Our cell culture customers need a disposable vented flask for growing adherent cells in quantity. It is a cheap throwaway item, so unit cost matters a great deal, though sterility and clarity come first.

1. A flat growth face of about 180 cm², to which cells attach. They are viewed from below through no more than 2 mm of wall.
2. At least 600 mL capacity below the neck, standing on end. Volumes are readable up to 500 mL, within 5%, and there is room to write on the outside.
3. Lying flat with 55 mL, the liquid stays at least 5 mm below the neck opening. Drips in the neck run back, and pouring leaves no more than 1 mL.
4. Pipettes and scrapers up to 20 mm across pass the neck.
5. Gas exchange with the closure tight, through at least 50 mm² of open vent. Airborne microbes and splashes are held back.
6. The closure shuts in at most 2½ turns, with no more than 1.1 N·m, and doesn't leak in any position.
7. It lies in our existing incubator trays, whose bays are 118 x 222 mm. Four stack under a shelf with 220 mm clear, without sliding off. It also stands upright on its end unaided.
8. The body holds 0.1 bar for 10 s as a leak test.
9. Empty mass at most 125 g, closure included.
10. Use at 4 to 60 °C, wiping with 70% ethanol, and gamma sterilising at 15 to 25 kGy to ISO 11137. It is never autoclaved or reused.
11. 1,000,000 a year.
12. The maker is an injection moulder with clean-room assembly. Its moulds' side slides draw only square to each other, and it has no plant for surface treatment or sterilising, so both are sent out.

## Design

**What the bay and the shelf leave us**

The flask has two working positions: lying on its growth face in the incubator, and standing on its heel to be filled. The bay fixes the plan. I take 115.7 mm of width and 219.3 mm of length over the cap, which leaves 2.3 and 2.7 mm of play. Neck and cap use about 29 mm of that length, so the body ends at 190 mm.

Depth follows from volume. A body 49.5 mm deep has 43.6 mm inside. With a mean inside section of about 178 cm², it holds 178 x 4.36 = 776 mL up to the ramp before the neck. A 40 mm body would have 34 mm inside and hold 178 x 3.4 = 605 mL, which leaves hardly any margin.

The stacking load is small. Three filled flasks press on the lowest with 3 x 1.6 = 4.8 N. The leak test is the worst case for the body: 0.01 N/mm² on 19,100 mm² pushes the cover off with 191 N, or about 0.35 N per mm of seam.

**Choices that shape the flask**

| Question | Chosen | Alternative | Why it loses |
|---|---|---|---|
| Body | Open tray with a welded cover | One-piece blown bottle | Its floor is neither flat nor even enough to view cells through, and can't be treated while open |
| Neck | Canted 10° toward the cover, moulded apart | Straight, moulded with the tray | Lying flat, its mould draft would slope the bore toward the cap, so drips would collect there |
| Vent | Membrane in the cap | Cap left loose | No barrier to microbes, and it leaks when tipped |
| Seal | Supple plug in the bore | Separate liner | One more piece to make, place and keep clean |
| Corners by the neck | Cut off at 45° | Full rectangle | About 175 cm² of floor, but with corners that hold back poured liquid |

The last row costs a little growth area. Long shoulders, cut off at 30° and with 9° draft, would leave a flat floor of 161 cm², 11% too little. Even the full rectangle would fall just short of 180, and poured liquid would stay behind in its corners, level with the throat. So the shoulders of tray and cover start near the neck, at 45° and with the sides' 1.5° draft: they take only two corners of 15 x 15 mm off the rectangle's floor, which leaves 175 - 2 = 173 cm², within 4%, though partly beyond a scraper's reach. The writing patches are on the sides, above the 500 mL line.

**Getting liquid in and out**

The neck leans so that the bottom of its bore rises 4.3 mm from throat to mouth when the flask lies flat. Its axis meets the floor about 36 mm from the heel, so a pipette points at the cells. The narrowest bore is about 28.5 mm.

With 55 mL on 173 cm² the layer is 3.2 mm deep. The throat's lowest point is 12.6 mm above the floor, so 9 mm remain.

For pouring, a 35° ramp leads from the floor to a 45° funnel under the throat. The body must therefore slope at least 45° down toward the neck to empty the flask.

The slant rules out moulding the neck with the tray, since the side slides draw only square. The tray carries a level collar instead. A tongue on it centres the neck, which is welded on. The neck's base is 37 mm across, wider than the thread, so that the welding horn has a land to press on.

**A seal that spares a brittle neck**

Polystyrene crazes in ethanol from roughly 0.2 to 0.3% strain. The plug is 29.22 mm in a 29 mm bore. If it were rigid, the neck would stretch by 0.22 / 29 = 0.76%. So the plug is the outer wall of a folded skirt, 10 mm deep and 0.8 to 1 mm thick there, in soft HDPE. The plug gives far more than the neck.

Bore and plug are each held to ±0.08 mm, so the interference runs from 0.06 to 0.38 mm. In the tightest pair, plug and neck share 0.38 / 29 = 1.3%. That the neck's part stays under 0.2% isn't shown yet, and has to be worked out together with the thinner wall that the plug needs for its torque. The plug seals 4 mm below the rim. Then the cap's roof lands on the rim, as a firm stop and a second seal.

The thread is 6 mm long at 3 mm pitch: two turns.

**Breathing through the cap**

Six holes of 3.6 mm give 6 x 10.2 = 61 mm². They lie within a 15.6 mm circle, inside a sealing ring of 17.4 mm mean diameter. The 19 mm membrane covers both, so all gas passes through its pores. The membrane is hydrophobic, 0.22 µm, and of polyethylene, which bears gamma rays and fuses with the cap.

**Seam, stack and stance**

The cover's weld ridge has a section of 0.44 mm² and the tray's groove 0.33 mm², so the melt more than fills the groove. A lip inside the tray's wall locates the cover. The cover's raised rim stands over the ridge and takes the horn.

The same rim holds the stacking rib of the flask above, with about 1 mm of play at sides, heel and shoulders. Toward the neck, the 45° shoulders stop the upper flask after about 1.5 mm. With 9° draft they would slope away from the rim, and it could slide more than 10 mm.

Flange and draft would make the flask lean about 3.5° on its heel. Two rails, 0.5 mm proud of the flange, stand it plumb.

**Pieces and how they are made**

At a million a year, moulds pay for every shaped piece.

| Piece | Material | Process | What it asks of the shape |
|---|---|---|---|
| Tray | PS medical | Injection moulded; core leaves through the open side, three slides | 1.5 mm walls, draft, graduations only 0.2 mm deep |
| Neck | PS medical | Injection moulded along its own axis, two slides | Bore and rim from one core, with no parting line on the seal |
| Cover | PS medical | Injection moulded, two plates | Edge gate in a notch, so its stub stays inside the outline |
| Cap | HDPE | Injection moulded, unscrewing core | Bore above the thread no wider than the thread's crests |
| Membrane | UHMW-PE | Bought as discs, 19 x 0.15 mm | A flattened bead to seal to |

About 630 cm² of 1.5 mm wall weighs 630 x 0.15 x 1.05 = 99 g. Neck, cap, flange and ribs bring the flask to about 115 g. Walls of 1.8 mm would take it to about 135 g, over the limit.

**Order of assembly**

1. Send the open tray out for plasma treatment of its floor.
2. Weld the neck to the collar, on an anvil that reaches in through the open side.
3. Weld the cover on. Less than 2 mm of wall separates seam and throat, so a mandrel in the neck supports that stretch.
4. Leak-test through the neck.
5. Heat-seal the membrane into the cap, and screw the cap on until the roof lands.
6. Bag, and send out for gamma sterilising.

**Check against the brief**

| Need | Verdict |
|---|---|
| 1. Growth face about 180 cm² | Met within 4%: 173 cm² flat, 180 - 173 = 7 cm² under, and partly beyond a scraper's reach. Seed by this flat floor, not by the 191 cm² inside the walls at the seam |
| 1. Wall under the cells; attachment | Met, 1.5 mm; attachment to be tested after treatment |
| 2. 600 mL; volumes; writing | Met, about 775 mL; lines from 50 to 500 mL, accuracy to be tested; a frosted patch of 37 x 32.5 mm on each side |
| 3. Liquid level; drips; pouring | Met, 9 mm; met in the neck, 4.3 mm of fall, but to be tested in the short throat, whose draft slopes 0.5° the other way; residue to be tested, above all in the corners by the neck |
| 4. 20 mm tools | Met, 28.5 mm |
| 5. Vent | Met, 61 mm²; microbe and splash barrier to be tested |
| 6. Turns | Met, two |
| 6. Torque | Missed on paper. Estimated 0.95 N·m at the stop, 0.65 of it from the plug, but 0.65 x 0.38 / 0.22 + 0.30 = 1.4 for the first closing of the tightest pair, which would miss. The plug needs a thinner wall; how thin has to be worked out and tested, as it also presses less in the loosest pair, and the cap's outer skirt fills through it |
| 6. Tightness | To be tested, above all on aged caps: HDPE relaxes, and the loosest pair has little interference left at 4 °C |
| 7. Bay; stack | Met, 115.7 x 219.3 mm; met, 197 mm for four |
| 7. Standing | Met, on rails 44 mm long |
| 8. 0.1 bar | To be tested. Flat-plate bending gives 0.5 x 0.01 x (110 / 1.5)² = 27 MPa in the cover, and peel at the weld comes on top. The weld is only about 1.2 mm wide, so its peel stress has to be worked out before the moulds for tray and cover are cut; if it's too high, the weld must be wider |
| 9. Mass | Met, about 115 g |
| 10. Temperature, ethanol, gamma | To be tested on welded, capped flasks, as is the floor's clarity after gamma |
| 11. Volume; cost | Suited to moulding; not costed |
| 12. Maker's limits | Met, at the price of one more piece and weld at the neck |

The canted cap stands 3.5 mm beyond the cover, so the flask can't lie on that side. Stacked caps still clear each other by more than 6 mm.

**Too tight a plug**

The model that follows still has the stiffer plug. That holds up release: the mould for the cap waits until it is put right, as those for tray and cover wait for the weld's peel stress.

design.py (build123d, millimetres) builds the pieces and their assembly, and ends with product, the parts list, where each made piece names the folder of its shop programs. Its other words: bodies: what moves as one, the first standing still; joins: how the copies of a body hold; joints: a tree, each at 0 in the pose drawn; holds_by: the pair that keeps a setting, or hand, or load; stops: copies that meet at the end of a range; order: each copy with the way it comes from, and how far; show: about six seconds of the product at work; comes_out: pulls right out; yearly: how many are made in a year; spec: the ratings, loads, sizes and flows of such a product; tolerances: datums, sizes and fits that matter, by piece.

FILE: design.py
"""Vented cell culture flask, 600 mL, 173 cm2, standing on its heel with the cover toward -y."""
from math import cos, pi, radians, sin, tan

from build123d import *


# Body outline, at the flange
WIDTH, DEPTH, BODY_H = 115.7, 49.5, 190
HEEL_Z = 0.5  # the flask stands on its two rails alone
SHOULDER_Z, SHOULDER_ANGLE = 156.5, 45
HEEL_R, CORNER_R = 7.5, 5
WALL = 1.5

# Cover
RIM_H, RIM_W, RIM_INSET = 1.4, 1.4, 1.8  # takes the welding horn, and the foot of the next flask in a stack
LIP_H, LIP_W, LIP_TIP, LIP_PLAY = 1, 1.3, 0.5, 0.2  # locates the cover inside the tray's walls; bevelled, so that the gap drains
NOTCH_W, NOTCH_D, STUB_W = 12, 0.6, 3  # the gate's stub stays in a notch in the heel's edge
RIB_DRAFT = 10

# Seam
SEAM_Y = RIM_H + WALL
FLANGE, FLANGE_T = 1.5, 1.8
WELD_INSET = 2  # under the rim and over the tray's wall
GROOVE_W, GROOVE_FLOOR, GROOVE_D = 1.2, 1, 0.3
RIDGE_W, RIDGE_TIP, RIDGE_H = 1, 0.1, 0.8  # energy director, drawn unmelted: it sinks 0.5, and is a third more than fills the groove

# Tray
FOOT_H, FOOT_W, FOOT_INSET = 1.5, 1.2, 1.2  # stacking rib round the floor
FOOT_GAPS = [(-27, 4.5, 31, 8), (27, 4.5, 31, 8), (0, 140, WIDTH, 19), (0, 168.5, 18, 8)]  # x, z, width, height
FLOOR_Y = DEPTH - FOOT_H  # the floor's inside is the growth face
DRAFT, NECK_WALL_DRAFT = 1.5, 5
RAMP_Z, RAMP_ANGLE = 170.5, 35
EDGE_R = 0.5
PLINTH_W, PLINTH_Y, PLINTH_R = 48, 18.5, 3.5  # step that carries the front half of the neck
COLLAR_Z, COLLAR_D, COLLAR_DRAFT = BODY_H + 0.3, 32.8, 0.5  # the neck is welded on here, clear of the cover's edge
TONGUE_D, TONGUE_W, TONGUE_TOP, TONGUE_H, TONGUE_PLAY = 31, 0.9, 0.6, 0.6, 0.08  # centres the neck
DIRECTOR_W, DIRECTOR_TIP, DIRECTOR_H = 0.35, 0.05, 0.3  # on the tongue, drawn unmelted: it fills the play
THROAT_L, FUNNEL_L = 3.8, 2.6  # below the collar's throat a 45 degree funnel meets the ramp
RAIL_X, RAIL_W, RAIL_END, RAIL_DRAFT = 46.5, 2.2, 47, 0.6  # two rails under the heel stand the flask plumb
PATCH_FROM, PATCH_L, PATCH_W, PATCH_H = 115, 37, 32.5, 0.2  # writing patches, above the last graduation
PATCH_TEXTURE = "VDI 3400 no. 30"  # the mould frosts them, Ra 3.2; drawn smooth
TICK_ML, TICK_FIRST, TICK_LAST, TICK_WORK = 25, 50, 500, 200  # mL
TICK_FROM, TICK_SHORT, TICK_LONG, TICK_WORK_L, TICK_W, TICK_D = 3, 14, 20, 32, 0.6, 0.2

# Neck: a round tube, canted toward the cover, so that it drains into the lying flask. The maker's own thread, one start, right hand
MOUTH_Y, MOUTH_Z, NECK_TILT, MOUTH_D = 15, 215, 10, 29.5
NECK_D, MOUTH_R = 32, 0.3
BORE, BORE_DRAFT, LEAD_L = NECK_D - 2 * WALL, 0.6, 4  # the mouth leads in to the bore, where the plug seals
THREAD_D, PITCH, TURNS, THREAD_START = 34.3, 3, 2, 2  # round form, 1 deep; mean of the neck's 34.1 and the cap's 34.5
BASE_D, BASE_R = 37, 0.6  # no slide here draws at a slant, so the neck is moulded apart, with a base for the welding horn
THREAD_END = THREAD_START + TURNS * PITCH  # below the rim
NECK_L = (MOUTH_Z - COLLAR_Z) / cos(radians(NECK_TILT))

# Cap
CAP_D, CAP_H, CAP_R, CAP_DRAFT = 37.8, 21.5, 2.5, 1
BAND_D, BAND_H = 39.2, 1.8
GRIPS, GRIP_D, GRIP_TOP, GRIP_DRAFT = 72, 1.3, 18.5, 0.6
RECESS_D, PLATFORM_D, PLATFORM_DROP, BLEND_R = 27.6, 21.6, 2.5, 0.6
ROOF, SKIRT_LEAD = 1.5, 0.4  # the roof lands on the neck's rim: the stop, and a second seal
CREST_D, RUN_OUT = 32.4, 1  # the thread runs out into a bore no wider than its crests, so the core unscrews freely
FOLD_DEPTH, FOLD_WALL, FOLD_DRAFT, FOLD_R = 10, 1.2, 1.5, 1.2  # folded inner skirt, deep so that the plug is supple
PLUG_D, PLUG_LAND, PLUG_LEAD = BORE + 0.22, 0.4, 4  # the seal: the plug's thin wall gives, and spares the brittle neck
SEAL_TOL = 0.08  # either way, on the diameters of plug and bore
VENTS, VENT_D, VENT_CIRCLE, VENT_TURN, VENT_R = 6, 3.6, 12, 50, 0.5
DIMPLE_D, DIMPLE_H, PIP_D = 2.6, 0.3, 0.8  # the gate leaves a pip in a dimple
MEMBRANE_D, MEMBRANE_T, MEMBRANE_PLAY = 19, 0.15, 0.25
BEAD_D, BEAD_W, BEAD_H = 17.4, 1.2, 0.2  # the membrane is sealed to this ring, drawn as the hot tool flattens it
ROOF_Z = CAP_H - ROOF
SEAT_Z = CAP_H - PLATFORM_DROP - FOLD_WALL
ON_END = (Align.CENTER, Align.MIN)


def slope(degrees):
    return tan(radians(degrees))


def wall_plane(x, z, facing, draft):
    """Outer face of the wall behind the flange's edge at x, z; its -y runs toward the floor."""
    a, d = radians(facing), radians(draft)
    out = Vector(cos(a), 0, sin(a))
    return Plane(Vector(x, SEAM_Y, z) - out * FLANGE, (-sin(a), 0, cos(a)), out * cos(d) + Vector(0, sin(d), 0))


SEAM = Plane.XZ.offset(-SEAM_Y)
SIDE = wall_plane(WIDTH / 2, 0, 0, DRAFT)
SHOULDER = wall_plane(WIDTH / 2, SHOULDER_Z, SHOULDER_ANGLE, DRAFT)
HEEL = wall_plane(0, HEEL_Z, -90, DRAFT)
NECK_WALL = wall_plane(0, BODY_H, 90, NECK_WALL_DRAFT)
FLOOR = Plane((0, FLOOR_Y, 0), (1, 0, 0), (0, 1, 0))
RAMP = Plane((0, FLOOR_Y, RAMP_Z), (1, 0, 0), (0, 1, slope(RAMP_ANGLE)))
MOUTH = Plane((0, MOUTH_Y, MOUTH_Z), (1, 0, 0), (0, -slope(NECK_TILT), 1))
COLLAR = Plane(MOUTH.offset(-NECK_L).origin)
BASE = Plane((0, 0, -NECK_L), (1, 0, 0), (0, slope(NECK_TILT), 1))  # the collar's face, as the neck has it
CAP = MOUTH.offset(-ROOF_Z)


def outline(inset=0):
    """The flange's outline, drawn in by inset."""
    top = WIDTH / 2 - (BODY_H - SHOULDER_Z) * slope(SHOULDER_ANGLE)
    side = [(WIDTH / 2, HEEL_Z), (WIDTH / 2, SHOULDER_Z), (top, BODY_H)]
    with BuildSketch() as shape:
        Polygon(*side, *[(-x, z) for x, z in reversed(side)], align=None)
        fillet(shape.vertices().filter_by_position(Axis.Y, SHOULDER_Z, BODY_H), CORNER_R)
        fillet(shape.vertices().group_by(Axis.Y)[0], HEEL_R)
        if inset:
            offset(amount=-inset)
    return shape.sketch


def bead(plane, inset, root, tip, height):
    """A rib that follows the outline, inset from it, and narrows from root to tip."""
    with BuildPart() as rib:
        for way, mode in ((-1, Mode.ADD), (1, Mode.SUBTRACT)):
            for rise, width in ((0, root), (height, tip)):
                with BuildSketch(plane.offset(rise)):
                    add(outline(inset + way * width / 2))
            loft(ruled=True, mode=mode)
    return rib.part


def groove():
    return bead(SEAM, WELD_INSET, GROOVE_W, GROOVE_FLOOR, -GROOVE_D)


def ring(plane, diameter, root, tip, height):
    """A round rib on the plane, which narrows from root to tip."""
    r = diameter / 2
    with BuildPart() as rib:
        with BuildSketch(Plane.XZ):
            Polygon((r - root / 2, 0), (r + root / 2, 0), (r + tip / 2, height), (r - tip / 2, height), align=None)
        revolve(axis=Axis.Z)
    return plane * rib.part


def block(inset=0):
    """All that lies inside the planes of the tray's walls, with sharp edges."""
    with BuildPart() as body:
        with BuildSketch(SEAM):
            Rectangle(WIDTH, BODY_H, align=ON_END)
        extrude(amount=-DEPTH)
        for plane in (SIDE, SHOULDER, HEEL, NECK_WALL, RAMP, FLOOR):
            split(bisect_by=plane.offset(-inset), keep=Keep.BOTTOM)
        split(bisect_by=Plane.YZ)
        mirror(about=Plane.YZ)
    return body.part


def hull(inset=0):
    """The tray as a solid with round edges: its outside at 0, its inside at WALL."""
    with BuildPart() as body:
        add(block(inset))
        for low, high, radius in ((0, HEEL_R, HEEL_R), (HEEL_R, BODY_H, CORNER_R)):
            corners = body.edges().filter_by(lambda e: abs(e.tangent_at().Y) > 0.9 and e.length > DEPTH / 2)
            fillet(corners.filter_by_position(Axis.Z, low, high), radius - FLANGE - inset)
        floor_and_ramp = [f for f in body.faces() if f.normal_at().Y > 0.5]
        fillet([e for f in floor_and_ramp for e in f.edges()], EDGE_R)
    return body.part


def foot_runs():
    """Centre lines of the stacking rib, between its gaps for air."""
    floor = Plane.XZ.offset(-FLOOR_Y).to_local_coords(block().faces().sort_by(Axis.Y)[-1])
    with BuildSketch() as path:
        add(floor)
        offset(amount=-FOOT_INSET)
        fillet(path.vertices().filter_by_position(Axis.Y, HEEL_R, BODY_H), FOOT_W)
        fillet(path.vertices().group_by(Axis.Y)[0], HEEL_R - FLANGE - FOOT_INSET)
    with BuildSketch() as gaps:
        for x, z, width, height in FOOT_GAPS:
            with Locations((x, z)):
                Rectangle(width, height)
    return Wire.combine((path.wire() - gaps.sketch).edges())


def level(ml):
    """Height of so many millilitres in the standing flask, from its inside section."""
    depth = FLOOR_Y - WALL - SEAM_Y
    inset = FLANGE + WALL + depth / 2 * slope(DRAFT)
    corners = (2 - pi / 2) * (HEEL_R - FLANGE - WALL) ** 2
    return HEEL_Z + inset + (1000 * ml / depth + corners) / (WIDTH - 2 * inset)


def tray_room():
    """The inside of the tray, of its plinth and of the funnel."""
    with BuildPart() as room:
        add(hull(WALL))
        with BuildSketch(SEAM) as hollow:  # cores out the plinth
            with Locations((0, RAMP_Z)):
                Rectangle(PLINTH_W - 2 * WALL, BODY_H - FLANGE - WALL - RAMP_Z, align=ON_END)
            fillet(hollow.vertices(), WALL / 2)
        extrude(amount=SEAM_Y + WALL - PLINTH_Y, taper=DRAFT)
        with BuildSketch(COLLAR.offset(-THROAT_L - FUNNEL_L)):
            Circle(BORE / 2 - THROAT_L * slope(COLLAR_DRAFT) + FUNNEL_L)
        extrude(amount=FUNNEL_L, taper=45)
        split(bisect_by=SEAM, keep=Keep.BOTTOM)
    return room.part


def collar():
    """The neck's seat with its tongue; it flares round the funnel."""
    with BuildPart() as seat:
        with BuildSketch(COLLAR.rotated((90, 0, 0))):
            Polygon((0, 0), (COLLAR_D / 2, 0), (COLLAR_D / 2 + THROAT_L * slope(COLLAR_DRAFT), -THROAT_L),
                    (COLLAR_D / 2 + WALL, -THROAT_L - WALL), (0, -THROAT_L - WALL), align=None)
        revolve(axis=Axis(COLLAR.origin, COLLAR.z_dir))
        add(ring(COLLAR, TONGUE_D, TONGUE_W, TONGUE_TOP, TONGUE_H))
        add(ring(COLLAR.offset(TONGUE_H), TONGUE_D, DIRECTOR_W, DIRECTOR_TIP, DIRECTOR_H))
        split(bisect_by=SEAM, keep=Keep.BOTTOM)
    return seat.part


def throat():
    with BuildPart() as hole:
        with BuildSketch(COLLAR):
            Circle(BORE / 2)
        extrude(amount=-THROAT_L, taper=COLLAR_DRAFT)
    return hole.part


def make_tray():
    with BuildPart() as tray:
        add(hull())
        # flange
        with BuildSketch(SEAM):
            add(outline())
        extrude(amount=-FLANGE_T)
        # plinth
        with BuildSketch(SEAM) as plinth:
            with Locations((0, RAMP_Z)):
                Rectangle(PLINTH_W, BODY_H - RAMP_Z, align=ON_END)
            fillet(plinth.vertices(), PLINTH_R)
        extrude(amount=SEAM_Y - PLINTH_Y)
        with BuildSketch(Plane.XY.offset(BODY_H)):  # sunk to an even wall on both sides of the collar
            with Locations((0, SEAM_Y + FLANGE_T)):
                Rectangle(PLINTH_W - 2 * PLINTH_R, PLINTH_Y - WALL - SEAM_Y - FLANGE_T, align=ON_END)
        extrude(amount=-FLANGE, taper=RIB_DRAFT, mode=Mode.SUBTRACT)
        add(collar())
        # heel rails
        with BuildSketch():
            with Locations((-RAIL_X, SEAM_Y), (RAIL_X, SEAM_Y)):
                Trapezoid(RAIL_W, RAIL_END - SEAM_Y, 90 - RAIL_DRAFT, align=ON_END)
        extrude(amount=HEEL_Z + FLANGE + WALL)
        # stacking rib
        with BuildSketch(Plane.XZ.offset(-FLOOR_Y)):
            for run in foot_runs():
                SlotArc(run, FOOT_W)
        extrude(amount=-FOOT_H, taper=RIB_DRAFT)
        add([tray_room(), throat(), groove()], mode=Mode.SUBTRACT)
        # writing patch and graduations, on both sides
        with BuildSketch(SIDE):
            with Locations((PATCH_FROM, -FLANGE_T / 2)):
                Rectangle(PATCH_L, PATCH_W, align=(Align.MIN, Align.MAX))
        mirror(extrude(amount=PATCH_H), Plane.YZ)
        with BuildSketch(SIDE):
            for ml in range(TICK_FIRST, TICK_LAST + 1, TICK_ML):
                length = TICK_WORK_L if ml == TICK_WORK else TICK_SHORT if ml % (2 * TICK_ML) else TICK_LONG
                with Locations((level(ml), -TICK_FROM)):
                    Rectangle(TICK_W, length, align=(Align.CENTER, Align.MAX))
        mirror(extrude(amount=-TICK_D, mode=Mode.SUBTRACT), Plane.YZ, mode=Mode.SUBTRACT)
    return tray.part


def neck_bore():
    """From the mouth, at the neck's origin, down past its base."""
    with BuildPart() as bore:
        with BuildSketch(Plane.XZ):
            Polygon((0, 0), (MOUTH_D / 2, 0), (BORE / 2, -LEAD_L),
                    (BORE / 2 - NECK_L * slope(BORE_DRAFT), -LEAD_L - NECK_L), (0, -LEAD_L - NECK_L), align=None)
        revolve(axis=Axis.Z)
    return bore.part


def neck_groove():
    return ring(BASE, TONGUE_D, TONGUE_W + TONGUE_PLAY, TONGUE_TOP + TONGUE_PLAY, TONGUE_H)


def make_neck():
    end = LEAD_L + NECK_L
    with BuildPart() as neck:
        with BuildSketch(Plane.XZ):
            Polygon((0, 0), (NECK_D / 2, 0), (NECK_D / 2, -THREAD_START), (THREAD_D / 2, -THREAD_START),
                    (THREAD_D / 2, -THREAD_END), (NECK_D / 2, -THREAD_END),
                    (NECK_D / 2 - NECK_L * slope(BORE_DRAFT), -end), (0, -end), align=None)
        revolve(axis=Axis.Z)
        split(bisect_by=BASE)
        # base, with its weld groove
        with BuildSketch(BASE):
            Circle(BASE_D / 2)
        extrude(amount=WALL)
        fillet(neck.faces().filter_by(BASE).sort_by(Axis.Z)[-1].inner_wires().edges(), BASE_R)
        add([neck_bore(), neck_groove()], mode=Mode.SUBTRACT)
        fillet(neck.edges().group_by(Axis.Z)[-1], MOUTH_R)
    return neck.part


def make_cover():
    with BuildPart() as cover:
        with BuildSketch(SEAM):
            add(outline())
            with Locations((0, HEEL_Z)):
                Trapezoid(NOTCH_W, NOTCH_D, 45, align=ON_END, mode=Mode.SUBTRACT)
                Rectangle(STUB_W, NOTCH_D, align=ON_END)
        extrude(amount=WALL)
        # outside: rim
        add(bead(SEAM.offset(WALL), RIM_INSET, RIM_W, RIM_W - 2 * RIM_H * slope(RIB_DRAFT), RIM_H))
        # inside: weld ridge and locating lip
        add(bead(SEAM, WELD_INSET, RIDGE_W, RIDGE_TIP, -RIDGE_H))
        add(bead(SEAM, FLANGE + WALL + LIP_PLAY + LIP_W / 2, LIP_W, LIP_TIP, -LIP_H))
    return cover.part


def cap_room():
    """The inside of the cap: threaded skirt, roof, plug and the membrane's seat."""
    tip, land = CAP_H - FOLD_DEPTH - FOLD_WALL, ROOF_Z - LEAD_L - PLUG_LAND
    seat = MEMBRANE_D / 2 + MEMBRANE_PLAY
    plug = PLUG_D / 2 - PLUG_LAND * slope(BORE_DRAFT)
    with BuildPart() as room:
        with BuildSketch(Plane.XZ) as half:
            Polygon((0, 0), (THREAD_D / 2 + SKIRT_LEAD, 0), (THREAD_D / 2, ROOF_Z - THREAD_END), (THREAD_D / 2, ROOF_Z - THREAD_START),
                    (CREST_D / 2, ROOF_Z - THREAD_START + RUN_OUT), (CREST_D / 2, ROOF_Z),
                    (PLUG_D / 2 + LEAD_L * slope(BORE_DRAFT), ROOF_Z), (plug, land), (plug - (land - tip) * slope(PLUG_LEAD), tip),
                    (seat + (SEAT_Z - tip) * slope(FOLD_DRAFT), tip), (seat, SEAT_Z), (0, SEAT_Z), align=None)
            fillet(half.vertices().filter_by_position(Axis.Y, tip - 0.1, tip + 0.1), FOLD_R)
            fillet(half.vertices().group_by(Axis.Y)[-1], MOUTH_R)
        revolve(axis=Axis.Z)
        add(ring(Plane.XY.offset(SEAT_Z), BEAD_D, BEAD_W, BEAD_W - 2 * BEAD_H, -BEAD_H), mode=Mode.SUBTRACT)
    return room.part


def grip_rib():
    height = GRIP_TOP - BAND_H / 2
    with BuildPart() as rib:
        Cone(GRIP_D / 2, GRIP_D / 2 - height * slope(GRIP_DRAFT), height, align=(Align.CENTER, *ON_END))
        fillet(rib.edges().sort_by(Axis.Z)[-1], GRIP_D / 3)
    return Pos(CAP_D / 2, 0, BAND_H / 2) * Rot(0, -CAP_DRAFT, 0) * rib.part


def make_cap():
    platform, fold = CAP_H - PLATFORM_DROP, CAP_H - FOLD_DEPTH
    with BuildPart() as cap:
        with BuildSketch(Plane.XZ) as half:
            Polygon((0, 0), (BAND_D / 2, 0), (BAND_D / 2 - BAND_H * slope(CAP_DRAFT), BAND_H), (CAP_D / 2, BAND_H),
                    (CAP_D / 2 - (CAP_H - BAND_H) * slope(CAP_DRAFT), CAP_H), (RECESS_D / 2, CAP_H),
                    (RECESS_D / 2 - FOLD_DEPTH * slope(FOLD_DRAFT), fold),
                    (PLATFORM_D / 2 + (platform - fold) * slope(FOLD_DRAFT), fold),
                    (PLATFORM_D / 2, platform), (0, platform), align=None)
            fillet(half.vertices().group_by(Axis.Y)[-1].sort_by(Axis.X)[-1], CAP_R)
            fillet(half.vertices().filter_by_position(Axis.X, PLATFORM_D / 2, RECESS_D / 2).filter_by_position(Axis.Y, platform, CAP_H), BLEND_R)
            fillet(half.vertices().filter_by_position(Axis.Y, fold - 0.1, fold + 0.1), FOLD_R)
        revolve(axis=Axis.Z)
        with PolarLocations(0, GRIPS):
            add(grip_rib())
        add(cap_room(), mode=Mode.SUBTRACT)
        # vent holes round a dimple
        with BuildSketch(Plane.XY.offset(SEAT_Z)):
            with PolarLocations(VENT_CIRCLE / 2, VENTS, VENT_TURN):
                Circle(VENT_D / 2)
        extrude(amount=FOLD_WALL, mode=Mode.SUBTRACT)
        fillet(cap.edges(Select.LAST).group_by(Axis.Z)[-1], VENT_R)
        with BuildSketch(Plane.XY.offset(platform)):
            Circle(DIMPLE_D / 2)
        extrude(amount=-DIMPLE_H, taper=45, mode=Mode.SUBTRACT)
        with BuildSketch(Plane.XY.offset(platform)):
            Circle(PIP_D / 2)
        extrude(amount=-DIMPLE_H)
    return cap.part


def make_membrane():
    with BuildPart() as membrane:
        with BuildSketch():
            Circle(MEMBRANE_D / 2)
        extrude(amount=-MEMBRANE_T)
    return membrane.part


if __name__ == "__main__":
    assembly = Compound(children=[
        Location() * make_tray(),  # Tray-1
        MOUTH.location * make_neck(),  # Neck-1
        Location() * make_cover(),  # Cover-1
        CAP.location * make_cap(),  # Cap-1
        CAP.offset(SEAT_Z - BEAD_H).location * make_membrane(),  # Membrane-1
    ])

AXIS = MOUTH.z_dir
THREAD = {"d": THREAD_D, "pitch": PITCH}
NECK_THREAD = {**THREAD, "male": True, "from": [0, 0, -THREAD_START], "to": [0, 0, -THREAD_END]}
CAP_THREAD = {**THREAD, "male": False, "from": [0, 0, ROOF_Z - THREAD_END], "to": [0, 0, ROOF_Z - THREAD_START]}
OPEN = 360 * TURNS
PLUG_IN, PLUG_FREE = 50, 250  # degrees from the stop: the plug is fully squeezed, and just touches the lead-in
VENT_MOUTH = (VENT_CIRCLE / 2 * cos(radians(VENT_TURN)), VENT_CIRCLE / 2 * sin(radians(VENT_TURN)), SEAT_Z + FOLD_WALL / 2)
CAP_GRIP = {"grip": "Cap-1", "at": CAP.from_local_coords((CAP_D / 2, 0, CAP_H / 2)), "hold": "Tray-1", "source": "worked"}
FLASK_GRIP = {"grip": "Tray-1", "at": SIDE.from_local_coords((BODY_H / 2, -DEPTH / 2, 0)), "by": ["weight"], "source": "worked"}

product = {
    "name": "Vented cell culture flask, 600 mL, 173 cm2",
    "yearly": 1000000,
    "pieces": {
        "Tray": {"folder": "tray", "material": "PS medical", "finish": "clear"},
        "Neck": {"folder": "neck", "material": "PS medical", "finish": "clear", "threads": [NECK_THREAD]},
        "Cover": {"folder": "cover", "material": "PS medical", "finish": "clear"},
        "Cap": {"folder": "cap", "material": "HDPE", "finish": "#35bdb0 plastic", "threads": [CAP_THREAD]},
        "Membrane": {"bought": "hydrophobic polyethylene filter membrane disc 0.22 um, 19 x 0.15", "material": "UHMW-PE", "finish": "white plastic", "grams": 0.02},
    },
    "bodies": {"flask": ["Tray-1", "Neck-1", "Cover-1"], "cap": ["Cap-1", "Membrane-1"]},
    "joins": [
        ["Neck-1", "Tray-1", "weld"],  # ultrasonic, first, on an anvil that reaches in through the open side
        ["Cover-1", "Tray-1", "weld"],  # ultrasonic, all round; the nest carries the flange, and a mandrel in the neck the stretch over the throat
        ["Membrane-1", "Cap-1", "weld"],  # heat-sealed to the bead, polyethylene to polyethylene
    ],
    "joints": [{"name": "cap", "type": "screw", "on": "flask", "moves": "cap", "at": CAP.origin, "axis": AXIS, "pitch": PITCH,
                "range": [0, OPEN], "comes_out": True, "holds_by": ["Cap-1", "Neck-1"]}],  # off its thread at OPEN, it lifts away
    "stops": [{"joint": "cap", "at": 0, "between": ["Cap-1", "Neck-1"]}],  # the roof on the rim, after the plug has sealed
    "tolerances": {  # the two faces of the seal
        "Cap": {"features": [{"at": [PLUG_D / 2, 0, ROOF_Z - LEAD_L], "size": [-SEAL_TOL, SEAL_TOL]}]},
        "Neck": {"features": [{"at": [0, 0, -NECK_L / 2], "size": [-SEAL_TOL, SEAL_TOL]}]},
    },
    "order": [
        {"put": ["Tray-1"]},
        {"put": ["Neck-1"], "from": [0, 0, 1], "travel": 20},
        {"put": ["Cover-1"], "from": [0, -1, 0], "travel": 20},
        {"group": "vent cap", "steps": [{"put": ["Cap-1"]}, {"put": ["Membrane-1"], "from": -AXIS, "travel": 30}]},
        {"put": ["@vent cap"], "from": AXIS, "travel": 30},  # screwed for its last two turns
    ],
    "show": [{"move": {"cap": OPEN}, "seconds": 3}, {"move": {"cap": 0}, "seconds": 3}],
    "spec": {  # no standard mates: neck, cap and stacking rim have the maker's own sizes
        "size": [WIDTH, 53, 219.3], "grams": 115,  # the body is DEPTH deep; the canted cap stands beyond the cover
        "sent_out": [  # to contractors, as the shop has neither plant; no lot is released without both
            {"piece": "Tray", "step": "plasma treat the growth face", "when": "before welding", "water_contact_angle": [40, 70]},
            {"step": "gamma sterilise to SAL 1e-6, ISO 11137", "when": "capped and sealed in its bag", "kGy": [15, 25]},
        ],
        "wetted": ["Tray-1", "Neck-1", "Cover-1", "Cap-1", "Membrane-1"], "meets": ["water", "ethanol"], "range_c": [4, 60],
        "loads": [{"in": "Tray-1", "bar": 0.1}],  # leak test
        "flows": [{"of": "air", "bar": 0, "in": CAP.from_local_coords(VENT_MOUTH), "out": [0, DEPTH / 2, SHOULDER_Z]}],  # both ways, through the membrane's pores
        "acts": [
            {"act": "lift", "mate": "bench", **FLASK_GRIP, "curve": [[0, 0], [1, 1.1], [100, 1.1]]},
            {"act": "screw cap open", "joint": "cap", "from": 0, "to": OPEN, **CAP_GRIP, "by": [["Cap-1", "Neck-1"]],
             "curve": [[0, 0], [2, 800], [10, 650], [PLUG_IN, 650], [PLUG_FREE, 10], [OPEN, 10]]},
            {"act": "take cap off", "mate": "flask neck", **CAP_GRIP, "by": ["weight"], "curve": [[0, 0], [1, 0.06], [20, 0.06]]},
            {"act": "pipette through the neck", "mate": "serological pipette", "hold": "Tray-1", "at": MOUTH.origin,
             "by": ["weight"], "curve": [[0, -0.15], [200, -0.15]], "source": "worked"},  # the pipette's own; it touches nothing
            {"act": "pour", "mate": "waste bottle", **FLASK_GRIP, "curve": [[0, 1.6], [100, 1.6], [135, 1.1]]},  # degrees of tilt; 50 mL leave
            {"act": "set cap on", "mate": "flask neck", **CAP_GRIP, "by": ["weight"], "curve": [[20, -0.06], [1, -0.06], [0, 1]]},
            {"act": "screw cap close", "joint": "cap", "from": OPEN, "to": 0, **CAP_GRIP, "by": [["Cap-1", "Neck-1"]],
             "curve": [[OPEN, 10], [PLUG_FREE, 10], [PLUG_IN, 650], [10, 650], [0, 950]]},
            {"act": "lay flat and stack", "mate": "flask below", **FLASK_GRIP, "curve": [[50, -1.6], [RIM_H, -1.6], [0, 0]]},  # with 50 mL
        ],
    },
}
